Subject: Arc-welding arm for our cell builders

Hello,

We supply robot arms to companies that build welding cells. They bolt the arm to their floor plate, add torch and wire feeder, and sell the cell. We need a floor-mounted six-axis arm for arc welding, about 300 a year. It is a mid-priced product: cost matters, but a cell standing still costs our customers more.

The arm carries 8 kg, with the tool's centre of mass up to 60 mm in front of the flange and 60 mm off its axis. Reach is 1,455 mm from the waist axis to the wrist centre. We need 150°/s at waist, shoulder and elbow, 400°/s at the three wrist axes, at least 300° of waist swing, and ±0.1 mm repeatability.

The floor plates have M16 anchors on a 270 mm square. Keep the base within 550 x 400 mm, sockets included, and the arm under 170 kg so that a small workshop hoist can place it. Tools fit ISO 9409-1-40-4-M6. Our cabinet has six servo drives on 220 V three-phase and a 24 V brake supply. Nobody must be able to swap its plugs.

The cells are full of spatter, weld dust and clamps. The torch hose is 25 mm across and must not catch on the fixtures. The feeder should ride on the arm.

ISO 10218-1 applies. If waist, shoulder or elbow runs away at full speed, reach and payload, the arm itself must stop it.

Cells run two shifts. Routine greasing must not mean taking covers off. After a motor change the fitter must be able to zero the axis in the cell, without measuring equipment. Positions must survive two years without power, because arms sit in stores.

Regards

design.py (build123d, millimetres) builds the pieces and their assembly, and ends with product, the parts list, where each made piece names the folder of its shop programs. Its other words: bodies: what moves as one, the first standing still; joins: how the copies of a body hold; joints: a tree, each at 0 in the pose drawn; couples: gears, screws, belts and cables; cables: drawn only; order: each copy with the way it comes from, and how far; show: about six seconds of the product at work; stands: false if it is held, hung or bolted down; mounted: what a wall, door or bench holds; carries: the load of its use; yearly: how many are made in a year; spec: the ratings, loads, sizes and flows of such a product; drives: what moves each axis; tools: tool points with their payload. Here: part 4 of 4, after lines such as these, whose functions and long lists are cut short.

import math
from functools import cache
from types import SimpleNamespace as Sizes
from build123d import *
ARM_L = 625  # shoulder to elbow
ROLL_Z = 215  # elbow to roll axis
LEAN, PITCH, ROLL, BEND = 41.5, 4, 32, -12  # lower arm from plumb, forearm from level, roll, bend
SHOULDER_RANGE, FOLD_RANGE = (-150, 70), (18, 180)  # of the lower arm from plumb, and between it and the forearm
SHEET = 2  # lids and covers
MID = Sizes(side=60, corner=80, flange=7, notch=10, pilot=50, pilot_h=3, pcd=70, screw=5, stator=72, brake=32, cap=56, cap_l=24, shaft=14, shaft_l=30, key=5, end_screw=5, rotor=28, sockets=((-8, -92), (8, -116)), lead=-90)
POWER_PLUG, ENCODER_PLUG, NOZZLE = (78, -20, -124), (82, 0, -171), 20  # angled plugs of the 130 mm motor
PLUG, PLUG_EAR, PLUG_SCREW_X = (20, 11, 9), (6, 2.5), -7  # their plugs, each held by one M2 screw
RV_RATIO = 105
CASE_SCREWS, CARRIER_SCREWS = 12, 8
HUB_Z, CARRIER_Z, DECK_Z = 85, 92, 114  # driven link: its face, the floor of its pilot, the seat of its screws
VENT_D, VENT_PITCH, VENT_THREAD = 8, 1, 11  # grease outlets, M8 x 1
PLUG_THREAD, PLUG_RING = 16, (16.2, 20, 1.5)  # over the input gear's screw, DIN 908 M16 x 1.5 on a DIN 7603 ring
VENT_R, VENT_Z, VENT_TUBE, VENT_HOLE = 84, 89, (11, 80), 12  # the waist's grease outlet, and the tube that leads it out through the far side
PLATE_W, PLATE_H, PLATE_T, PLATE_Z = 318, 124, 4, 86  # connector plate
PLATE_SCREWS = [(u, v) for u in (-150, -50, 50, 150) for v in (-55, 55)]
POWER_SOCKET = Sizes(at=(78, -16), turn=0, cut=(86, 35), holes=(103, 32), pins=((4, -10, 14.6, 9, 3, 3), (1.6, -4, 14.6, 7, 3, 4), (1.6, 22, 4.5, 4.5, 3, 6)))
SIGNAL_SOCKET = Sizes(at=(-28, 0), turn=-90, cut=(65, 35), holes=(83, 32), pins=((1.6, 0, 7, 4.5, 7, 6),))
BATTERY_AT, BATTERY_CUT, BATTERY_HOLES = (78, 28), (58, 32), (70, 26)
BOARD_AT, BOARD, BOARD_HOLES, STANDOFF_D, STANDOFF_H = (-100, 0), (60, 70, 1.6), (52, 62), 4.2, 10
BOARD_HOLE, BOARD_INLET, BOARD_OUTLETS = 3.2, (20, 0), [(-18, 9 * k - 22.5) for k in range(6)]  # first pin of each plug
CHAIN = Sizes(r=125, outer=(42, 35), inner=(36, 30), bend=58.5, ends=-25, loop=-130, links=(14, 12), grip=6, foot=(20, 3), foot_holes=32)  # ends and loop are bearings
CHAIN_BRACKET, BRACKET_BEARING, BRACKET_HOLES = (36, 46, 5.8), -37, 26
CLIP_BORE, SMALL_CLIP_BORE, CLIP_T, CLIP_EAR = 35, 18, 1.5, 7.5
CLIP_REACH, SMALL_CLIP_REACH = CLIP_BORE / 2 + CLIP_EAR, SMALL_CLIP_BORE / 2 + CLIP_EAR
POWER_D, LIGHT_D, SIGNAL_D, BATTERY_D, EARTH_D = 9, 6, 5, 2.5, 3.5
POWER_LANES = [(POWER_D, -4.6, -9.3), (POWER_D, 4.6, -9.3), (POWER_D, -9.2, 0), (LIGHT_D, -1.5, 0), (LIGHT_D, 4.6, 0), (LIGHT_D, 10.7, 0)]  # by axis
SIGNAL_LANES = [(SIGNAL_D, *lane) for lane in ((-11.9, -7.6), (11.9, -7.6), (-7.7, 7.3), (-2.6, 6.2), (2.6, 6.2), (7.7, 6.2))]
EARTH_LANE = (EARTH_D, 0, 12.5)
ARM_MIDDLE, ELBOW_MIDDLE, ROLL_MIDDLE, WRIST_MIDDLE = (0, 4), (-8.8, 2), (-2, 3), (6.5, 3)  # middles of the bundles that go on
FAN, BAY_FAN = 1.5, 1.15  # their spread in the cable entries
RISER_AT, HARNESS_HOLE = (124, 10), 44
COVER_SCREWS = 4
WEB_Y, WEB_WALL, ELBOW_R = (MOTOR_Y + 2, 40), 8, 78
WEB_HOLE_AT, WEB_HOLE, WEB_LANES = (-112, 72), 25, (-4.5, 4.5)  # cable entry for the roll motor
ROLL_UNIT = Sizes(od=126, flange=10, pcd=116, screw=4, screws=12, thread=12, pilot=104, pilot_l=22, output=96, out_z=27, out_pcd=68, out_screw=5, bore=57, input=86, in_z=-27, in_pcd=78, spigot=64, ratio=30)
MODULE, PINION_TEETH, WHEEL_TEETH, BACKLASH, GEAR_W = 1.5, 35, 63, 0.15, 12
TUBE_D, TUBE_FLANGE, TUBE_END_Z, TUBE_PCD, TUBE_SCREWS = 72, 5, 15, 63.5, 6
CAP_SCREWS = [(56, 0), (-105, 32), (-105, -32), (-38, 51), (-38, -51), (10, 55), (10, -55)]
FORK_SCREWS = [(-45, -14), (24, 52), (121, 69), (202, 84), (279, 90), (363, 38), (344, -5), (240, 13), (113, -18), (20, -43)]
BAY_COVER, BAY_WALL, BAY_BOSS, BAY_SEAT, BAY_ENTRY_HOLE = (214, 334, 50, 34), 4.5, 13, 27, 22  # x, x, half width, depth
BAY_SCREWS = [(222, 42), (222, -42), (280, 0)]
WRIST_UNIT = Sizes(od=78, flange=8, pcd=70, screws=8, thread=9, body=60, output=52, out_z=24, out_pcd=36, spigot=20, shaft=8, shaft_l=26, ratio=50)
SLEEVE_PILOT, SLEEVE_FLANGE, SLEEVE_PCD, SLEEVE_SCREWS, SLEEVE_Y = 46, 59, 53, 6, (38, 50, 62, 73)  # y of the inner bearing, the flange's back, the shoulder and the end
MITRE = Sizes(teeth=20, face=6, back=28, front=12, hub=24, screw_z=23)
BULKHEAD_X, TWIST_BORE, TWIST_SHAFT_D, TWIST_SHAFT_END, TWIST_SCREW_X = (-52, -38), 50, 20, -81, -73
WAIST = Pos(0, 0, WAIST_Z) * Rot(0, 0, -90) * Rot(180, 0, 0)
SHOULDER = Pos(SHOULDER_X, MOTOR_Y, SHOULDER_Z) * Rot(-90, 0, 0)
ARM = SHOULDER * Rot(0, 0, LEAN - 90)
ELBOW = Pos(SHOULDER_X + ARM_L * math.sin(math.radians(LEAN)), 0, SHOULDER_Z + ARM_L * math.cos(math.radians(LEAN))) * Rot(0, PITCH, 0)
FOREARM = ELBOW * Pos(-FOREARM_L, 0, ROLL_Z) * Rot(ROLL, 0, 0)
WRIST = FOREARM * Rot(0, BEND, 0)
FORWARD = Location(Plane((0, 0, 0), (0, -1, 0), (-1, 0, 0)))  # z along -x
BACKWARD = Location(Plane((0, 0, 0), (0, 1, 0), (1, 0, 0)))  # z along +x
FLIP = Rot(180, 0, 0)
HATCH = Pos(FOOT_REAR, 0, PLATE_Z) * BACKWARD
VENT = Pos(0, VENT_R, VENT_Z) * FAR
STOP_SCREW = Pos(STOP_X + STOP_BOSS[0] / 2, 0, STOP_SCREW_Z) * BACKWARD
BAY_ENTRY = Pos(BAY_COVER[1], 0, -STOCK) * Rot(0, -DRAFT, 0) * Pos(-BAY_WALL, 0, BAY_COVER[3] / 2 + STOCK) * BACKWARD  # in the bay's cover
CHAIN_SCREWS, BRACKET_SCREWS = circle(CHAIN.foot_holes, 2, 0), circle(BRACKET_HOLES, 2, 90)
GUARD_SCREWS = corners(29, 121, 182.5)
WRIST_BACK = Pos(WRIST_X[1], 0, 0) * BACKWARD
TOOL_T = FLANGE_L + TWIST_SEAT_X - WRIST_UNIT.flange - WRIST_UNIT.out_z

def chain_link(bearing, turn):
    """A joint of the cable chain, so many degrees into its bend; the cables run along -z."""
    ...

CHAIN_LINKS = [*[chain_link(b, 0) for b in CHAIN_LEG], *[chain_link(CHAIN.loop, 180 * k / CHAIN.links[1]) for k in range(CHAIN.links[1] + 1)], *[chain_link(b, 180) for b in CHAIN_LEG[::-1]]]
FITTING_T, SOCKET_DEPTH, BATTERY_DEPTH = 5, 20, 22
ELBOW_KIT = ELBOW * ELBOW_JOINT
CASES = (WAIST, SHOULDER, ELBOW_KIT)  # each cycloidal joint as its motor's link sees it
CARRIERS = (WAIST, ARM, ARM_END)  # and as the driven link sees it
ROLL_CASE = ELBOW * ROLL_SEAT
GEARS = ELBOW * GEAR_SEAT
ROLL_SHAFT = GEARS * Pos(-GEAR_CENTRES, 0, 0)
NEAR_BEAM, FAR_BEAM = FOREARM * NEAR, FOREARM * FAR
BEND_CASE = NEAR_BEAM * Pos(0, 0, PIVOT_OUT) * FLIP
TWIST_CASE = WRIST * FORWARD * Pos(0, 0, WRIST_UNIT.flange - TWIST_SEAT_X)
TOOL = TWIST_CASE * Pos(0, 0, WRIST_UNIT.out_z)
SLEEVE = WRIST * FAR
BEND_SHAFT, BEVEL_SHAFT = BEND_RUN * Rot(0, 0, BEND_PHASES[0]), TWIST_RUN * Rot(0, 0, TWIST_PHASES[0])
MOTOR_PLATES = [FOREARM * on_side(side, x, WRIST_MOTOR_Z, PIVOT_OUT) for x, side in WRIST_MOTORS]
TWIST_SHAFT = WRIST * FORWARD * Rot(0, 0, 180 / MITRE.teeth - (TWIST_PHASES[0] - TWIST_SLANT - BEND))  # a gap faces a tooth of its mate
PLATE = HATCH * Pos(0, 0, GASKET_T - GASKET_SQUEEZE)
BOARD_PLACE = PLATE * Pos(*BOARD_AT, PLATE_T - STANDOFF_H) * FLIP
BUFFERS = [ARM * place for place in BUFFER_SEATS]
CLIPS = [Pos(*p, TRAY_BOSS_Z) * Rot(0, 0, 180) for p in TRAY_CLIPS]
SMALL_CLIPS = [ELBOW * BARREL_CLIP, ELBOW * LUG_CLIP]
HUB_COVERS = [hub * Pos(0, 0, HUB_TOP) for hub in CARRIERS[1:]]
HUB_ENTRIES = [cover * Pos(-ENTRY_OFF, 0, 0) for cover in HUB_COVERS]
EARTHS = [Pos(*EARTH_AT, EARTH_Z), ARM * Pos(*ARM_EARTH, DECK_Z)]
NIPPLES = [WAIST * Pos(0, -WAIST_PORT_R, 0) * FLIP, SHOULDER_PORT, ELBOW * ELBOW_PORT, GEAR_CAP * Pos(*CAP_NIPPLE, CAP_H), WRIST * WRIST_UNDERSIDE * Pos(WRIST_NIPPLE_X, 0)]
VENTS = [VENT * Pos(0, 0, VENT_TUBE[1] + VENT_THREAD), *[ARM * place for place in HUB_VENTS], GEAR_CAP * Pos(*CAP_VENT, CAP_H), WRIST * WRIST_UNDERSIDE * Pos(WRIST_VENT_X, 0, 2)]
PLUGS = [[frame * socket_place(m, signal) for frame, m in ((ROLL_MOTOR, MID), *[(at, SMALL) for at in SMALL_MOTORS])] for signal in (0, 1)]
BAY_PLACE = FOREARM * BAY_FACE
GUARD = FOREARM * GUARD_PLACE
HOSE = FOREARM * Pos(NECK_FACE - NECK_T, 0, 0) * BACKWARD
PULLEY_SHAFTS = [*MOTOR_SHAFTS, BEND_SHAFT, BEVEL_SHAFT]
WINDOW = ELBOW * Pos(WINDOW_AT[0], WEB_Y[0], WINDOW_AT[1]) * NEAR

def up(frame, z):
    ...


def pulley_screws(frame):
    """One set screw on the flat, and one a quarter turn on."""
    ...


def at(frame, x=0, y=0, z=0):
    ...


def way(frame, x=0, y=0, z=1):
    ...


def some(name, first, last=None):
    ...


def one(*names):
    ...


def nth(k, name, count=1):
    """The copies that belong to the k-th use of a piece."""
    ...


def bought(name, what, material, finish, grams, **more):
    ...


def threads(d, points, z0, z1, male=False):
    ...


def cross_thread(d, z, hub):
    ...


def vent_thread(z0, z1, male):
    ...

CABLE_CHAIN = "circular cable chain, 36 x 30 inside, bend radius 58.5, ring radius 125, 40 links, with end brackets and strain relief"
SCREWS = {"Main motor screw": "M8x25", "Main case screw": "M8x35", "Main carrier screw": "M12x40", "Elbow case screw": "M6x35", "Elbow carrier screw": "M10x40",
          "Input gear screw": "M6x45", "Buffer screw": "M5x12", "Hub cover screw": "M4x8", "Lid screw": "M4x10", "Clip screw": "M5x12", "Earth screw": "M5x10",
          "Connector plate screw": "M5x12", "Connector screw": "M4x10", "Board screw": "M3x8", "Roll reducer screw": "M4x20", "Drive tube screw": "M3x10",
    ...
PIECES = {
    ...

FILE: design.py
    **bought("Twist belt", "timing belt round-tooth 3 mm, 9 wide, endless, 711 long, 237 teeth", "rubber", "black rubber", 14, flexible=True),
    **bought("Mitre gear", "mitre gear module 1.5, 20 teeth, bore 8, hardened and lapped", "hardened steel", "blackened steel", 55, threads=cross_thread(4, MITRE.screw_z, MITRE.hub)),
    **bought("Hose seal", "rotary shaft seal 55 x 70 x 8, type A, nbr", "rubber NBR", "black rubber", 25),
    **bought("Pivot seal", "rotary shaft seal 32 x 45 x 6, type A, nbr", "rubber NBR", "black rubber", 9),
    **bought("Bevel seal", "rotary shaft seal 10 x 22 x 7, type A, nbr", "rubber NBR", "black rubber", 4),
    **bought("Waist buffer", "nitrile end cap 28 x 20, for a 20 mm rod", "rubber NBR", "black rubber", 9),
    **bought("Arm buffer", "polyurethane stop buffer 22 x 42 x 33, 95 Shore A, on a steel back, for M5", "TPU", "ivory plastic", 52),
    **bought("Elbow buffer", "polyurethane stop buffer 22 x 18 x 33, 60 Shore D, on a steel back, for M5", "TPU", "ivory plastic", 20),
    **bought("Grease nipple", "grease nipple M6, DIN 71412 A, straight", "zinc steel", "zinc steel", 3.1, threads=threads(6, [(0, 0)], -5.5, 0, True)),
    **bought("Grease plug", "screw plug DIN908 M16x1.5, steel, hexagon socket 8", "zinc steel", "zinc steel", 24, threads=threads(PLUG_THREAD, [(0, 0)], -12, 0, True)),
    **bought("Vent plug", "taper screw plug DIN906 M8x1, steel, hexagon socket 4", "steel", "blackened steel", 2.5, threads=[vent_thread(0, -8, True)]),
    **bought("Vent tube", "lubrication extension M8x1, 91 long, hexagon 12", "zinc steel", "zinc steel", 55, threads=[vent_thread(2, -8, True), vent_thread(VENT_TUBE[1] + VENT_THREAD, VENT_TUBE[1], False)]),
    **bought("Plug ring", "flat sealing ring DIN 7603 16 x 20 x 1.5, copper, for M16", "copper", "copper", 1.4),
    **bought("Shoulder cable entry", "split multi-cable grommet with strain relief, 9 cables, for a 60 mm hole, 2 mm panel", "rubber", "black rubber", 20),
    **bought("Elbow cable entry", "split multi-cable grommet with strain relief, 8 cables, for a 60 mm hole, 2 mm panel", "rubber", "black rubber", 20),
    **bought("Web cable entry", "split multi-cable grommet with strain relief, 2 cables, for a 25 mm hole, 8 mm wall", "rubber", "black rubber", 6),
    **bought("Bay cable entry", "split multi-cable grommet with strain relief, 4 cables, for a 22 mm hole, 4.5 mm wall", "rubber", "black rubber", 4),
    **bought("Cable chain", CABLE_CHAIN, "PA6-GF30", "black plastic", 350), **bought("Chain bracket", CABLE_CHAIN, "steel", "zinc steel", 72, threads=threads(5, BRACKET_SCREWS, 0, -CHAIN_BRACKET[2])),
    **bought("Mouth bush", "bell-mouthed edge bush, nylon, bore 50, for a 56 mm hole", "pa66", "white plastic", 8),
    **bought("Power plug", "angled servo motor plug, keyed, 6 poles for power and brake, 250 V 10 A", "PBT-GF30", "black plastic", 5),
    **bought("Encoder plug", "angled servo encoder plug, keyed, 7 poles, shielded", "PBT-GF30", "black plastic", 5),
    **bought("Small cable clip", "cable clamp, P-clip 18 mm, band 15 wide, rubber-lined steel, M5", "steel", "zinc steel", 11),
    **bought("Floor grommet", "rubber grommet for a 44 mm hole, 44 x 38, 11 mm wall", "rubber", "black rubber", 9),
    **bought("Window boot", "rubber blanking boot for a 76 mm hole, 8 mm wall", "rubber", "black rubber", 35),
    **bought("Cable clip", "cable clamp, P-clip 35 mm, band 15 wide, rubber-lined steel, M5", "steel", "zinc steel", 20),
    **bought("Connector", "heavy-duty connector, bulkhead housing size 16B with one lever, modular insert with 9 pins 400 V 40 A and 29 pins 250 V 10 A", "aluminium", "grey paint", 260),
    **bought("Signal connector", "heavy-duty connector, bulkhead housing size 10B with one lever, 42-pin insert, 250 V 10 A", "aluminium", "grey paint", 170),
    **bought("Battery box", "panel battery box with screw lid and one primary cell ER26500, 3.6 V 8.5 Ah", "ABS", "black plastic", 85),
    **bought("Earth terminal", "ring terminal M5, bare, for 2.5 mm2", "copper", "tin", 0.5),
    **bought("Earth washer", "serrated lock washer DIN 6798 A 5.3", "spring steel", "zinc steel", 0.3),
    **bought("Pinion washer", "shaft end washer 5.3 x 20 x 1.5", "steel", "zinc steel", 3.4),
    "Motor O-ring": {"bought": "ORING 107x2"}, "Main case O-ring": {"bought": "ORING 153x2"}, "Elbow case O-ring": {"bought": "ORING 111x2"}, "Carrier O-ring": {"bought": "ORING 55x2"},
    "Main carrier washer": {"bought": "ISO7089 M12"}, "Elbow carrier washer": {"bought": "ISO7089 M10"}, "Output washer": {"bought": "ISO7089 M3"},  # hardened, 300 HV
    "Pulley set screw": {"bought": "ISO4026 M4x4"}, "Gear set screw": {"bought": "ISO4026 M4x6"}, "Dowel": {"bought": "ISO2338 5x16"}, "Standoff": {"bought": "STANDOFF M3x10"},
    "Stop screw": {"bought": "ISO4026 M6x10"}, "Carrier dowel": {"bought": "ISO2338 8x24"}, "Wrist dowel": {"bought": "ISO2338 3x10"},
    **{name: {"bought": f"ISO4762 {size}"} for name, size in SCREWS.items()},
}
for name in ("Cover screw", "Lid screw", "Nose screw", "Output screw", "Gear cap screw", "Wrist cover screw"):
    PIECES[name]["finish"] = "zinc steel"
for name in ("Main motor screw", "Roll motor screw", "Plug screw"):
    PIECES[name]["finish"] = "blackened steel"
PIECES["Twist shaft"]["threads"] = cross_thread(4, -TWIST_SCREW_X, TWIST_SHAFT_D)


def motor(name, k):
    return [f"{name} {part}-{k}" for part in ("stator", "brake", "encoder")]


def joint_copies(k):
    """The k-th cycloidal joint: the copies of its reducer's parts, case ring, screws and washers."""
    name, n = ("Main", k) if k < 3 else ("Elbow", 1)
    return Sizes(case=[f"{name} reducer case-{n}", *nth(n, f"{name} reducer bearing", 2), f"{name} reducer seal-{n}"], carrier=f"{name} reducer carrier-{n}",
                 gear=f"{name} reducer input gear-{n}", case_ring=f"{name} case O-ring-{n}", case_screws=nth(n, f"{name} case screw", CASE_SCREWS),
                 carrier_screws=nth(n, f"{name} carrier screw", CARRIER_SCREWS), washers=nth(n, f"{name} carrier washer", CARRIER_SCREWS))


JOINTS = {k: joint_copies(k) for k in (1, 2, 3)}


def motor_side(k):
    return [*motor("Main motor", k), f"Motor O-ring-{k}", *nth(k, "Main motor screw", 4), *JOINTS[k].case, JOINTS[k].case_ring, *JOINTS[k].case_screws, f"Grease nipple-{k}"]


def driven_side(k):
    return [JOINTS[k].carrier, f"Carrier O-ring-{k}", f"Plug ring-{k}", f"Grease plug-{k}", f"Carrier dowel-{k}", f"Vent plug-{k}", *JOINTS[k].washers, *JOINTS[k].carrier_screws]


def plugs(k):
    return [f"Power plug-{k}", f"Encoder plug-{k}", *nth(k, "Plug screw", 2)]


def earth(k):
    return [f"Earth {part}-{k}" for part in ("terminal", "washer", "screw")]


BODIES = {
    "base": one("Base"),
    "turret": [*one("Turret", "Tray lid", "Floor grommet", "Chain bracket"), *motor_side(1), *motor_side(2), *some("Lid screw", 1, 4), *some("Cable clip", 1, 2), *some("Clip screw", 1, 2),
               *some("Bracket screw", 1, 2)],
    "lower arm": [*one("Lower arm", "Shoulder hub cover", "Elbow hub cover", "Shoulder cable entry", "Elbow cable entry"), *driven_side(2), *driven_side(3), *earth(2), *some("Arm buffer", 1, 2),
                  *some("Elbow buffer", 1, 2), *some("Buffer screw", 1, 4), *some("Hub cover screw", 1, 2 * COVER_SCREWS)],
    "elbow": [*one("Elbow housing", "Window boot", "Roll reducer housing", "Gear plate", "Drive bearing outer ring", "Hose bearing outer ring", "Gear cap", "Hose seal", "Mouth bush", "Web cable entry"),
              *some("Small cable clip", 1, 2), *some("Clip screw", 3, 4), "Grease nipple-4", "Vent plug-4", *motor_side(3), *motor("Roll motor", 1), *plugs(1),
              *some("Roll reducer screw", 1, ROLL_UNIT.screws), *some("Dowel", 1, 2), *some("Gear plate screw", 1, 4), *some("Roll motor screw", 1, 4), *some("Gear cap screw", 1, len(CAP_SCREWS))],
    "forearm": [*one("Forearm", "Roll reducer output", "Hose tube", "Hose bearing inner ring", "Near cover", "Far cover", "Bay cover", "Bay cable entry", "Bend belt", "Twist belt"),
                *one("Wrist reducer housing", "Bearing cap", "Pivot seal", "Pivot bearing outer ring"), "Dowel-3", *some("Bay cover screw", 1, len(BAY_SCREWS)), *plugs(2), *plugs(3),
                "Hose guard-1", *some("Guard screw", 1, len(GUARD_SCREWS)),
                *motor("Wrist motor", 1), *motor("Wrist motor", 2), *some("Motor plate", 1, 2), *some("Wrist motor screw", 1, 4), *some("Motor plate screw", 1, 4),
                *some("Forearm screw", 1, CARRIER_SCREWS), *some("Cover screw", 1, 2 * len(FORK_SCREWS)), *some("Pivot screw", 1, 2 * WRIST_UNIT.screws)],
    "wrist": [*one("Wrist housing", "Wrist reducer output", "Wrist dowel", "Nose cap", "Twist bearing outer ring", "Pivot sleeve", "Bevel seal", "Pivot bearing inner ring", "Wrist cover"),
              "Wrist reducer housing-2", "Grease nipple-5", "Vent plug-5", *some("Output washer", 1, WRIST_UNIT.screws),
              *nth(1, "Output screw", WRIST_UNIT.screws), *some("Nose screw", 1, WRIST_UNIT.screws), *some("Sleeve screw", 1, SLEEVE_SCREWS), *some("Bevel bearing outer ring", 1, 2), *some("Wrist cover screw", 1, 4)],
    "flange": ["Tool flange-1", "Wrist reducer output-2", "Wrist dowel-2", *nth(2, "Output screw", WRIST_UNIT.screws)],
    **{f"{name} rotor": [f"Main motor rotor-{k}", JOINTS[k].gear, f"Input gear screw-{k}"] for k, name in enumerate(("waist", "shoulder", "elbow"), 1)},
    "roll input": [*one("Roll reducer input", "Drive tube", "Roll wheel", "Drive bearing inner ring"), *some("Drive tube screw", 1, TUBE_SCREWS), *some("Wheel screw", 1, TUBE_SCREWS)],
    "roll rotor": one("Roll motor rotor", "Roll pinion", "Pinion washer", "Pinion screw"),
    "bend input": ["Wrist reducer input-1", "Large pulley-1", *nth(3, "Pulley set screw", 2)],
    "bend rotor": ["Wrist motor rotor-1", "Small pulley-1", *nth(1, "Pulley set screw", 2)],
    "twist input": ["Wrist reducer input-2", "Twist shaft-1", "Twist bearing inner ring-1", "Mitre gear-2", *some("Gear set screw", 2, 3)],
    "bevel shaft": [*one("Bevel shaft", "Mitre gear", "Gear set screw", "Spacer"), *some("Bevel bearing inner ring", 1, 2), "Small pulley-2", *nth(4, "Pulley set screw", 2)],
    "twist rotor": ["Wrist motor rotor-2", "Large pulley-2", *nth(2, "Pulley set screw", 2)],
}


def hinge(name, on, moves, frame, limits=None):
    return {"name": name, "type": "hinge", "on": on, "moves": moves, "at": at(frame), "axis": way(frame), **({"range": limits} if limits else {})}


def spindle(name, on, frame):
    return hinge(name, on, name, frame)


FOLD = 90 - LEAN + PITCH  # between the lower arm and the forearm
HINGES = [
    hinge("waist", "base", "turret", up(WAIST, CARRIER_Z) * FLIP, [-170, 170]),
    hinge("shoulder", "turret", "lower arm", up(SHOULDER, CARRIER_Z), [lean - LEAN for lean in SHOULDER_RANGE]),
    hinge("elbow", "lower arm", "elbow", up(ELBOW_KIT, CARRIER_Z), [fold - FOLD for fold in FOLD_RANGE]),
    hinge("roll", "elbow", "forearm", ROLL_CASE * FLIP, [-150 - ROLL, 150 - ROLL]),
    hinge("bend", "forearm", "wrist", SLEEVE, [-120 - BEND, 120 - BEND]),
    hinge("twist", "wrist", "flange", TOOL, [-360, 360]),
    spindle("waist rotor", "turret", WAIST * FLIP), spindle("shoulder rotor", "turret", SHOULDER), spindle("elbow rotor", "elbow", ELBOW_KIT),
    spindle("roll input", "elbow", GEARS), spindle("roll rotor", "elbow", ROLL_SHAFT),
    spindle("bend input", "forearm", BEND_CASE), spindle("bend rotor", "forearm", MOTOR_PLATES[0] * FLIP),
    spindle("twist input", "wrist", TWIST_CASE), spindle("bevel shaft", "wrist", up(SLEEVE, SLEEVE_Y[0])), spindle("twist rotor", "forearm", MOTOR_PLATES[1]),
]


def reduction(follows, drive, ratio, *between):
    return {"follows": follows, "drive": drive, "ratio": ratio, "between": list(between), "unit": True}


COUPLES = [
    *[reduction(f"{name} rotor", name, sense * RV_RATIO, JOINTS[k].gear, JOINTS[k].carrier) for k, name, sense in ((1, "waist", -1), (2, "shoulder", 1), (3, "elbow", -1))],
    reduction("roll input", "roll", -ROLL_UNIT.ratio, "Roll reducer input-1", "Roll reducer output-1"),
    {"follows": "roll rotor", "drive": "roll input", "ratio": -WHEEL_TEETH / PINION_TEETH, "between": ["Roll pinion-1", "Roll wheel-1"]},
    reduction("bend input", "bend", -WRIST_UNIT.ratio, "Wrist reducer input-1", "Wrist reducer output-1"),
    {"follows": "bend rotor", "drive": "bend input", "between": ["Small pulley-1", "Large pulley-1"], "belt": "Bend belt-1"},
    reduction("twist input", "twist", -WRIST_UNIT.ratio, "Wrist reducer input-2", "Wrist reducer output-2"),
    {"follows": "bevel shaft", "drive": "twist input", "ratio": -1, "between": ["Mitre gear-1", "Mitre gear-2"]},
    {"follows": "twist rotor", "drive": "bevel shaft", "between": ["Large pulley-2", "Small pulley-2"], "belt": "Twist belt-1"},
]


def drive(joint, name, k, rated, peak, speed, **more):
    return {"joint": joint, "by": [f"{name} stator-{k}", f"{name} rotor-{k}"], "rated": rated, "peak": peak, "speed": speed, "brake": True, **more}


# Each rating is the lesser of the reducer's, and of the motor's times ratio and efficiency (0.8 cycloidal, 0.65 strain wave with its first stage).
# The main motors hold their rated torque to 2000 rpm (114 degrees a second) and 1.5 kW above that; the top speeds ask 3063 rpm of them, and 3675 at the elbow.
DRIVES = [drive("waist", "Main motor", 1, 600, 1500, 175), drive("shoulder", "Main motor", 2, 600, 1500, 175), drive("elbow", "Main motor", 3, 245, 612, 210),
          drive("roll", "Roll motor", 1, 30, 48, 450), drive("bend", "Wrist motor", 1, 19, 44, 450), drive("twist", "Wrist motor", 2, 12, 37, 630, **{"with": "bend"})]


# ---------------------------------------------------------------- order of assembly
def put(copies, frame=Location(), travel=60, sense=1):
    """A step: the copies come in from the frame's +z, or from its -z."""
    return {"put": [copies] if isinstance(copies, str) else copies, "from": way(frame, z=sense), "travel": travel}


def group(name, first, *steps):
    return {"group": name, "steps": [{"put": [first] if isinstance(first, str) else first}, *steps]}


def rings(name, k=1):
    return [f"{name} inner ring-{k}", f"{name} outer ring-{k}"]


def reducer_steps(k):
    j, frame = JOINTS[k], CASES[k - 1]
    return [group(f"reducer {k}", [*j.case, j.carrier, j.gear], put(j.case_ring, frame, 30, -1), put([f"Carrier O-ring-{k}", f"Carrier dowel-{k}"], frame, 20)),
            put(f"@reducer {k}", frame, 90), put(j.case_screws, frame)]


def motor_steps(k, **move):
    frame = CASES[k - 1]
    return [group(f"motor {k}", [*motor("Main motor", k), f"Main motor rotor-{k}"], put(f"Motor O-ring-{k}", frame, 60)),
            {"put": [f"@motor {k}"], **move} if move else put(f"@motor {k}", frame, 120, -1), put(nth(k, "Main motor screw", 4), frame, 200, -1)]


def closing_steps(k):
    frame = CASES[k - 1]
    return [put(f"Input gear screw-{k}", frame, 130), put(f"Plug ring-{k}", frame, 80), put(f"Grease plug-{k}", frame, 80)]


def pulley_steps(k):
    return [put(copy, frame, 12) for copy, frame in zip(nth(k, "Pulley set screw", 2), pulley_screws(PULLEY_SHAFTS[k - 1]))]


def carrier_steps(k):
    return [put(JOINTS[k].washers, CARRIERS[k - 1], 100), put(JOINTS[k].carrier_screws, CARRIERS[k - 1], 120)]


def wrist_motor_steps(k, pulley_copy):
    plate = MOTOR_PLATES[k - 1]
    return [group(f"wrist motor {k}", [*motor("Wrist motor", k), f"Wrist motor rotor-{k}"], put(f"Motor plate-{k}", plate, 30), put(nth(k, "Wrist motor screw", 2), plate, 130, -1),
                  put(pulley_copy, plate, 25), *pulley_steps(k)),
            put(f"@wrist motor {k}", plate, 160), put(nth(k, "Motor plate screw", 2), plate, 40)]


def hub_steps(k, name):
    frame = HUB_COVERS[k - 1]
    return [group(f"hub cover {k}", f"{name} hub cover-1", put(f"{name} cable entry-1", frame, 10)), put(f"@hub cover {k}", frame, 20),
            put(nth(k, "Hub cover screw", COVER_SCREWS), frame, 20)]


def plug_steps(k):
    frame = PLUGS[0][k - 1]
    return [put(plugs(k)[:2], frame, 15), put(plugs(k)[2:], frame, 15)]


def grease_steps(k):
    return [put(f"Grease nipple-{k}", NIPPLES[k - 1], 15), put(f"Vent plug-{k}", VENTS[k - 1], 15)]


def wrist_unit(k):
    return [f"Wrist reducer {part}-{k}" for part in ("housing", "output", "input")]


# The harness is pulled in before its clips, entries and covers close. The reducers and both gear rooms are greased, and the gear cap and the
# side, hub, bay and wrist covers are bedded on silicone sealant. None of these is a step below
ORDER = [
    {"put": ["Base-1"]}, put("Stop pin-1", travel=80), put("Stop screw-1", STOP_SCREW, 80), put("Waist buffer-1"), put("Vent tube-1", VENT, 100), put("Vent plug-1", VENT, 15),
    put(one("Cable chain", "Chain bracket"), travel=170), put(some("Chain screw", 1, 2), travel=170), *[put(copy, travel=160) for copy in earth(1)],
    group("turret", "Turret-1", *reducer_steps(1)), put("@turret", travel=120), *carrier_steps(1),
    put(["Grease nipple-1", "Floor grommet-1", *some("Bracket screw", 1, 2), *some("Cable clip", 1, 2)], travel=120), put(some("Clip screw", 1, 2), travel=120),
    *motor_steps(1, path=[[0, 0, 58], [32, 0, 0], [0, 0, 350]]), *closing_steps(1),
    *reducer_steps(2), *motor_steps(2), put("Grease nipple-2", NIPPLES[1], 15),
    group("arm", "Lower arm-1", *[put(copy, place, 12) for copy, place in zip(some("Arm buffer", 1, 2) + some("Elbow buffer", 1, 2), BUFFERS)],
          *[put(copy, place, 45) for copy, place in zip(some("Buffer screw", 1, 4), BUFFERS)], *[put(f"Vent plug-{k}", VENTS[k - 1], 15) for k in (2, 3)]),
    put("@arm", ARM, 60), *carrier_steps(2), *closing_steps(2), *[put(copy, ARM) for copy in earth(2)],
    group("elbow", "Elbow housing-1", *reducer_steps(3), *motor_steps(3), put("Grease nipple-3", NIPPLES[2], 15), put("Window boot-1", WINDOW, 30), put(some("Dowel", 1, 2), GEARS, 20),
          put(["Web cable entry-1", "Small cable clip-1"], ELBOW_KIT, 20), put("Clip screw-3", ELBOW_KIT, 20), put("Small cable clip-2", SMALL_CLIPS[1], 20), put("Clip screw-4", SMALL_CLIPS[1], 20)),
    put("@elbow", ARM, 60, -1), *carrier_steps(3), *closing_steps(3),
    group("roll reducer", one("Roll reducer housing", "Roll reducer output", "Roll reducer input"), put("Drive tube-1", GEARS, 20), put(some("Drive tube screw", 1, TUBE_SCREWS), GEARS, 170)),
    put("@roll reducer", ROLL_CASE, 220), put(some("Roll reducer screw", 1, ROLL_UNIT.screws), ROLL_CASE, 40),
    group("roll motor", "Gear plate-1", put([*motor("Roll motor", 1), "Roll motor rotor-1"], GEARS, 40, -1),
          put(some("Roll motor screw", 1, 4), GEARS, 140, -1), put("Roll pinion-1", GEARS, 40), put("Pinion washer-1", GEARS, 10), put("Pinion screw-1", GEARS, 20)),
    put("@roll motor", GEARS, 150), put(some("Gear plate screw", 1, 4), GEARS, 30), *plug_steps(1), put(rings("Drive bearing"), GEARS, 25),
    put("Roll wheel-1", GEARS, 40), put(some("Wheel screw", 1, TUBE_SCREWS), GEARS, 30),
    group("fork", "Forearm-1", put("Dowel-3", ROLL_CASE, 35, -1), put("Hose tube-1", ROLL_CASE, 360)),
    put("@fork", ROLL_CASE, 290), put(some("Forearm screw", 1, CARRIER_SCREWS), ROLL_CASE, 160),
    put(rings("Hose bearing"), GEARS, 25),
    group("gear cap", "Gear cap-1", put("Hose seal-1", GEARS, 50, -1), put("Mouth bush-1", GEARS, 15), *grease_steps(4)), put("@gear cap", GEARS, 60), put(some("Gear cap screw", 1, len(CAP_SCREWS)), GEARS, 60),
    group("wrist", "Wrist housing-1", put("Wrist dowel-1", NEAR_BEAM, 25)), put("@wrist", WRIST * FORWARD, 160), *grease_steps(5),
    group("bend reducer", wrist_unit(1), put("Large pulley-1", NEAR_BEAM, 25), *pulley_steps(3)),
    put("@bend reducer", NEAR_BEAM, 70), put(nth(1, "Pivot screw", WRIST_UNIT.screws), NEAR_BEAM, 40),
    put(some("Output washer", 1, WRIST_UNIT.screws), FAR_BEAM, 150), put(nth(1, "Output screw", WRIST_UNIT.screws), FAR_BEAM, 150),
    group("twist shaft", "Twist shaft-1", put(rings("Twist bearing"), TOOL, 45, -1)),
    group("twist reducer", wrist_unit(2), put("@twist shaft", TOOL, 25, -1), put("Gear set screw-3", TWIST_SHAFT * BACKWARD, 12),
          put("Mitre gear-2", TOOL, 25, -1), put("Gear set screw-2", TWIST_SHAFT * BACKWARD, 12)),
    put("@twist reducer", TOOL, 90), put("Nose cap-1", TOOL, 35), put(some("Nose screw", 1, WRIST_UNIT.screws), TOOL, 45),
    group("flange", "Tool flange-1", put("Wrist dowel-2", TOOL, 10, -1)), put("@flange", TOOL, 20), put(nth(2, "Output screw", WRIST_UNIT.screws), TOOL, 25),
    group("bevel shaft", "Bevel shaft-1", put(rings("Bevel bearing", 1), SLEEVE, 65)),
    group("pivot", "Pivot sleeve-1", put("@bevel shaft", SLEEVE, 70, -1), put("Bevel seal-1", SLEEVE, 30, -1), put("Mitre gear-1", SLEEVE, 25, -1), put("Gear set screw-1", BEVEL_SHAFT * BACKWARD, 12),
          put(rings("Bevel bearing", 2), SLEEVE, 35), put("Spacer-1", SLEEVE, 28), put("Small pulley-2", SLEEVE, 25), *pulley_steps(4)),
    put("@pivot", SLEEVE, 90), put(some("Sleeve screw", 1, SLEEVE_SCREWS), SLEEVE, 60),
    group("bearing cap", "Bearing cap-1", put("Pivot seal-1", SLEEVE, 15, -1)), put("@bearing cap", SLEEVE, 50), put(nth(2, "Pivot screw", WRIST_UNIT.screws), SLEEVE, 40),
    put(rings("Pivot bearing"), SLEEVE, 45),
    *[{"put": copies, "path": [[14 * v for v in way(WRIST * WRIST_BACK)], [150 * v for v in way(WRIST)]]} for copies in (["Wrist cover-1"], some("Wrist cover screw", 1, 4))],
    *wrist_motor_steps(1, "Small pulley-1"), *wrist_motor_steps(2, "Large pulley-2"), *plug_steps(2), *plug_steps(3),
    group("bay cover", "Bay cover-1", put("Bay cable entry-1", BAY_PLACE * BAY_ENTRY, 12)),
    {"put": ["@bay cover"], "path": [[length * v for v in way(FOREARM, *heading)] for length, heading in ((5, (0, 0, -1)), (18, (-1, 0, 0)), (60, (0, 0, -1)))]},
    put(some("Bay cover screw", 1, len(BAY_SCREWS)), BAY_PLACE, 50),
    put("Hose guard-1", GUARD, 80), put(some("Guard screw", 1, len(GUARD_SCREWS)), GUARD, 80),
    # Each endless belt goes round its small pulley, slides on to the open side of its large one, and is tensioned by sliding the motor plate.
    {"put": ["Bend belt-1"], "in_place": "wound"}, {"put": ["Twist belt-1"], "in_place": "wound"},
    put("Near cover-1", NEAR_BEAM, 20), put(nth(1, "Cover screw", len(FORK_SCREWS)), NEAR_BEAM, 25), put("Far cover-1", FAR_BEAM, 20), put(nth(2, "Cover screw", len(FORK_SCREWS)), FAR_BEAM, 25),
    *hub_steps(1, "Shoulder"), *hub_steps(2, "Elbow"), put("Tray lid-1", travel=20), put(some("Lid screw", 1, 4), travel=20),
    group("connector plate", "Connector plate-1", put(some("Standoff", 1, 4), HATCH, 15), put(one("Connector", "Signal connector", "Battery box"), HATCH, 30),
          put(some("Connector screw", 1, 12), HATCH, 40), put("Battery board-1", HATCH, 25, -1), put(some("Board screw", 1, 4), HATCH, 15, -1)),
    put("Gasket-1", HATCH, 10), put("@connector plate", HATCH, 40), put(some("Connector plate screw", 1, len(PLATE_SCREWS)), HATCH, 20),
]

JOINS = [
    ["Hose seal-1", "Gear cap-1", "press"], ["Mouth bush-1", "Gear cap-1", "press"], ["Pivot seal-1", "Bearing cap-1", "press"], ["Bevel seal-1", "Pivot sleeve-1", "press"],
    ["Waist buffer-1", "Stop pin-1", "press"], ["Hose bearing inner ring-1", "Hose tube-1", "press"], ["Twist bearing inner ring-1", "Twist shaft-1", "press"],
    ["Pivot bearing inner ring-1", "Pivot sleeve-1", "press"],
    *[[copy, "Bevel shaft-1", "press"] for copy in some("Bevel bearing inner ring", 1, 2)],
    *[[copy, "Elbow housing-1", "press"] for copy in some("Dowel", 1, 2)], ["Dowel-3", "Forearm-1", "press"],
    *[[f"Carrier dowel-{k}", JOINTS[k].carrier, "press"] for k in JOINTS], ["Wrist dowel-1", "Wrist housing-1", "press"], ["Wrist dowel-2", "Tool flange-1", "press"],
    *[[copy, "Connector plate-1", "press"] for copy in some("Standoff", 1, 4)],  # self-clinching: the plate flows into a groove in each shank
    *[[f"{name} cable entry-1", f"{name} hub cover-1", "snap"] for name in ("Shoulder", "Elbow")], ["Web cable entry-1", "Elbow housing-1", "snap"],
    ["Window boot-1", "Elbow housing-1", "snap"], ["Floor grommet-1", "Turret-1", "snap"], ["Bay cable entry-1", "Bay cover-1", "snap"],
]


# ---------------------------------------------------------------- harness
def mark(body, frame, point, heading, up=None, middle=(0, 0), fan=1):
    """A place on the harness's way; up turns the bundle, which else runs on untwisted; middle is the lane that meets the place."""
    return body, Vector(at(frame, *point)), Vector(way(frame, *heading)), up and Vector(way(frame, *up)), middle, fan


def cable(lane, marks, end, finish="black rubber"):
    """One cable in its lane of the bundle, and on to its plug."""
    (d, side, rise), through, up, last = lane, [], Vector(0, 0, 1), marks[0][2]
    for body, point, heading, turn, middle, fan in marks:
        up = turn - heading * turn.dot(heading) if turn else up - (last + heading) * (up.dot(heading) / (1 + last.dot(heading)))
        up, last = up.normalized(), heading
        through.append((body, point + (heading.cross(up) * (side - middle[0]) + up * (rise - middle[1])) * fan, heading))
    through += [place[:3] for place in end]
    return {"d": d, "finish": finish, "through": [[body, [round(v, 2) for v in point], [round(v, 4) for v in heading]] for body, point, heading in through]}


def sleeve(d, marks, middle):
    """A braided sleeve over a bundle, against spatter and chafing; each end is tied to the cables."""
    return cable((d, *middle), marks, [], "black plastic")


def small_clip_mark(k, middle):
    return mark("elbow", SMALL_CLIPS[k], (0, -SMALL_CLIP_REACH, SMALL_CLIP_BORE / 2 + CLIP_T), (1, 0, 0), middle=middle)


WORLD, CLIP_EYE = Location(), (0, -CLIP_REACH, CLIP_BORE / 2 + CLIP_T)
SOCKETS = [mark("base", PLATE, (*size.at, PLATE_T - SOCKET_DEPTH), (0, 0, -1)) for size in (POWER_SOCKET, SIGNAL_SOCKET)]
# The chain's bend rolls round the base at half the waist's speed, and each leg keeps 14 degrees in hand when the stop pin is fully bent; it is listed with the base
WAIST_LOOP = [mark("base", WORLD, (176, 4, 42), (-9, -4, -2)),
              *[mark("base" if k <= sum(CHAIN.links) else "turret", link, (0, 0, 0), (0, 0, -1), (0, 1, 0)) for k, link in enumerate(CHAIN_LINKS) if k % 2 == 0],
              mark("turret", chain_link(-13, 180), (0, 0, 0), (0, 0, -1)), mark("turret", Pos(*RISER_AT), (0, 4, 192), (0, 0, 1))]
# In the two clips of the tray a foam wrap fills the room round the cables
NEAR_TRAY = [mark("turret", WORLD, (118, -40, 238), (-3, -9, -1)), mark("turret", CLIPS[1], CLIP_EYE, (1, 0, 0))]
TO_SHOULDER = [*NEAR_TRAY, mark("turret", WORLD, (-25, -108, 222), (-1, 0.1, 0.1)), mark("turret", WORLD, (-80, -84, 290), (0, 0.2, 1)), mark("turret", WORLD, (-76, -60, 405), (0, 0, 1))]
SHOULDER_LOOP = [mark("turret", WORLD, *p, middle=ARM_MIDDLE) for p in (((-26, 108, 244), (-7, 0, 7)), ((-56, 160, 302), (-1, 9, 4)), ((-52, 240, 340), (0, 8, 6)),
                                                                        ((-82, 272, 402), (-7, -1, 7)), ((-140, 222, 436), (-5, -8, 2)))]
TO_HUB = [mark("turret", WORLD, (112, 60, 238), (-5, 9, 0)), mark("turret", CLIPS[0], CLIP_EYE, (1, 0, 0), middle=ARM_MIDDLE), *SHOULDER_LOOP,
          mark("lower arm", HUB_ENTRIES[0], (0, 0, SHEET + 4), (0, 0, -1), (1, 0, 0), ARM_MIDDLE, FAN)]
ARM_RUN = [*TO_HUB, *[mark("lower arm", ARM, (x, y, z), (1, slope, 0), (0, 0, 1))
                      for x, y, z, slope in ((13, 0, 134, 0), (100, 4, 134, 0.15), (312, 35, 128, 0), (545, 6, 134, -0.15), (ARM_L - 13, 0, 134, 0))],
           mark("lower arm", HUB_ENTRIES[1], (0, 0, SHEET + 4), (0, 0, 1), (1, 0, 0), ARM_MIDDLE, FAN)]
TO_ELBOW = [*[mark("elbow", ELBOW, *p, middle=ELBOW_MIDDLE) for p in (((42, 206, 46), (6, 2, 8)), ((98, 158, 124), (4, -9, 2)), ((125, 66, 112), (1, -7, -7)))], small_clip_mark(1, ELBOW_MIDDLE),
            mark("elbow", ELBOW, (112, -44, 0), (-4, -9, 0), middle=ELBOW_MIDDLE)]
TO_ROLL = [mark("elbow", ELBOW, *p, middle=ROLL_MIDDLE) for p in (((8, 198, 58), (-2, 0, 9)), ((-48, 162, 112), (-6, -8, 2)), ((-102, 92, 88), (-3, -9, -4)))]
# The wrist's cables share the hose tube with the torch's hose; their sleeve runs on from the elbow's clip to the bay's cover.
TO_WRIST = [*[mark("elbow", ELBOW, *p, middle=WRIST_MIDDLE) for p in (((-8, 214, 62), (-3, 1, 9)), ((-110, 200, 172), (-7, -3, 5)), ((-160, 138, 210), (0, -9, 2)))], small_clip_mark(0, WRIST_MIDDLE),
            *[mark("elbow", ELBOW, *p, middle=WRIST_MIDDLE) for p in (((-12, 92, ROLL_Z), (1, 0, 0)), ((42, 42, ROLL_Z), (0, -1, 0)), ((-10, -8, ROLL_Z), (-1, 0, 0)))],
            mark("forearm", HOSE, (0, 15, 0), (0, 0, -1), (1, 0, 0), WRIST_MIDDLE)]
INTO_BAY = [mark("forearm", BAY_PLACE * BAY_ENTRY, (0, 0, z), (0, 0, -1), (-1, 0, 0), WRIST_MIDDLE, BAY_FAN) for z in (BAY_WALL + 2, 0)]


def big_plug(body, k, signal):
    x, y, z = ENCODER_PLUG if signal else POWER_PLUG
    return [mark(body, CASES[k], (x, y, end), (0, 0, -1)) for end in (POWER_PLUG[2] + NOZZLE + 16, z + NOZZLE)]


def small_plug(body, k, signal):
    return mark(body, PLUGS[signal][k], (PLUG[0] / 2, 0, PLUG[2] / 2), (-1, 0, 0))


def roll_lead(signal):
    """Up through the hollow web, and round the motor's end."""
    x, z, height = WEB_HOLE_AT[0], WEB_HOLE_AT[1] + WEB_LANES[signal], ROLL_Z - MID.sockets[signal][0]
    return [*[mark("elbow", ELBOW, *p) for p in (((x, WEB_Y[1], z), (0, -1, 0)), ((x - 20, 10, z + 24), (-7, -1, 7)), ((-182 + 9 * signal, -10, 156), (-4, -7, 5)),
                                                 ((-203, -56, height - 14), (-1, -6, 7)), ((-205 - 5 * signal, -90 - 2 * signal, height), (0, -1, 0)))], small_plug("elbow", 0, signal)]


def bend_lead(signal):
    return [mark("forearm", FOREARM, (296, 16 + 11 * signal, 28), (-9, 3 + 3 * signal, 2)), small_plug("forearm", 1, signal)]


def twist_lead(signal):
    """Its loop round the pillar lets the cover hang clear of the plugs."""
    return [*[mark("forearm", FOREARM, *p) for p in (((272, 16 + 9 * signal, 12), (-1, 0, 0)), ((248 - 12 * signal, -6 - 2 * signal, 21), (0, -9, 5)))], small_plug("forearm", 2, signal)]


WAYS = [(NEAR_TRAY, lambda s: big_plug("turret", 0, s)), (TO_SHOULDER, lambda s: big_plug("turret", 1, s)), (ARM_RUN + TO_ELBOW, lambda s: big_plug("elbow", 2, s)), (ARM_RUN + TO_ROLL, roll_lead),
        (ARM_RUN + TO_WRIST + INTO_BAY, bend_lead), (ARM_RUN + TO_WRIST + INTO_BAY, twist_lead)]

# The motor cables and the arm's earth wire are of the robot grade that bends to 5 diameters and twists 360 degrees a metre either way. They lie untwisted at mid-range.
# Rails, all from the cabinet through the two connectors and fused there, but for the battery:
#   220 V three-phase from one drive for each axis: J1 to J3 10.3 A, 31 A peak, in 4 x 1.5 mm2 on the 40 A pins (0.7 N m/A, 156 V induced at 3675 rpm);
#   J4 2.8 A, 8.4 A peak, and J5 and J6 1.4 A, 4.2 A peak, in 4 x 0.5 mm2 on 10 A pins. The earth cores meet on the insert's frame.
#   24 V, 5 A for the brakes, from each drive's brake output, on two more cores of its power cable: 0.8 A for J1 to J3, 0.3 A for J4 to J6.
#   5 V, 0.2 A and an RS-485 pair from each drive to its encoder, in the shielded encoder cable, through the smaller connector.
#   3.6 V, 0.05 mA for each encoder, from the cell through the board's fuse and diode to two more cores of its cable: 8.5 Ah last 39 months with the power off.
#   The two-channel stop circuit in the cabinet cuts the drives' torque and the brake supply.
#   Base and lower arm have an earth screw each; turret, elbow and forearm are earthed by their motors' earth cores, through the bare flanges.
CABLES = [
    *[cable(lanes[k], [SOCKETS[s], *WAIST_LOOP, *marks], end(s)) for k, (marks, end) in enumerate(WAYS) for s, lanes in enumerate((POWER_LANES, SIGNAL_LANES))],
    cable((BATTERY_D, 0, 0), [mark("base", PLATE, (*BATTERY_AT, PLATE_T - BATTERY_DEPTH), (0, 0, -1))],
          [mark("base", PLATE, (-20, 38, -38), (-1, 0, 0)), mark("base", BOARD_PLACE, (*BOARD_INLET, BOARD[2]), (0, 0, -1))]),
    *[cable((BATTERY_D, 0, 0), [mark("base", BOARD_PLACE, (*p, BOARD[2]), (0, 0, 1))], [mark("base", PLATE, (-76, 8 + 3 * k, -52), (1, 0, 0)),
            mark("base", PLATE, (SIGNAL_SOCKET.at[0] + 4 * k - 10, 22, PLATE_T - SOCKET_DEPTH), (0, 0, 1))]) for k, p in enumerate(BOARD_OUTLETS[::-1])],
    cable((EARTH_D, 0, 0), [mark("base", PLATE, (POWER_SOCKET.at[0] + 24, POWER_SOCKET.at[1], PLATE_T - SOCKET_DEPTH), (0, 0, -1))],
          [mark("base", WORLD, (185, 78, 50), (-9, -1, -4)), mark("base", EARTHS[0], (5, 0, 2), (-9, 0, -2))], finish="green rubber"),
    cable(EARTH_LANE, [SOCKETS[0], *WAIST_LOOP, *TO_HUB],
          [mark("lower arm", EARTHS[1], *p) for p in (((1, -24, 42), (0, 0, -1)), ((0, -8, 28), (0, 1, 0)), ((0, 6, 28), (0, 1, 0)), ((0, 19, 15), (0, 0, -1)), ((0, 5, 2), (0, -1, 0)))], finish="green rubber"),
    sleeve(32, [TO_HUB[1], *SHOULDER_LOOP], ARM_MIDDLE), sleeve(17, TO_ELBOW, ELBOW_MIDDLE), sleeve(15, TO_ROLL, ROLL_MIDDLE), sleeve(SMALL_CLIP_BORE, TO_WRIST, WRIST_MIDDLE),
]

product = {
    "name": "Six-axis arc-welding robot",
    "yearly": 300,
    "pieces": PIECES,
    "bodies": BODIES,
    "joins": JOINS,
    "joints": HINGES,
    "couples": COUPLES,
    "drives": DRIVES,
    "tools": [{"on": "Tool flange-1", "at": at(TOOL, z=TOOL_T), "payload_kg": 8}],
    "carries": [{"on": ["Tool flange-1"], "newtons": 80}],
    "cables": CABLES,
    "order": ORDER,
    "stands": False,
    "mounted": ["Base-1"],
    "show": [{"move": {"waist": -45, "shoulder": -35, "elbow": 25, "roll": -ROLL, "bend": -30}, "seconds": 1.4},
             {"move": {"waist": -45, "shoulder": -80, "elbow": 40, "roll": 25, "bend": -55, "twist": -180}, "seconds": 1.2},
             {"move": {"waist": 45, "shoulder": -80, "elbow": 40, "roll": -90, "bend": -55, "twist": 200}, "seconds": 2.2, "steady": True},
             {"move": {"waist": 0, "shoulder": 0, "elbow": 0, "roll": 0, "bend": 0, "twist": 0}, "seconds": 1.6}],
    "spec": {"grams": 150000, "volts": 220, "mates": [["Tool flange-1", "PCD 40"], ["Base-1", "holes 270"]],
             "loads": [{"on": "Tool flange-1", "newtons": 80, "way": [0, 0, -1], "at": at(TOOL, z=TOOL_T)}, *[{"joint": d["joint"], "newton_metres": d["rated"]} for d in DRIVES]]},
}
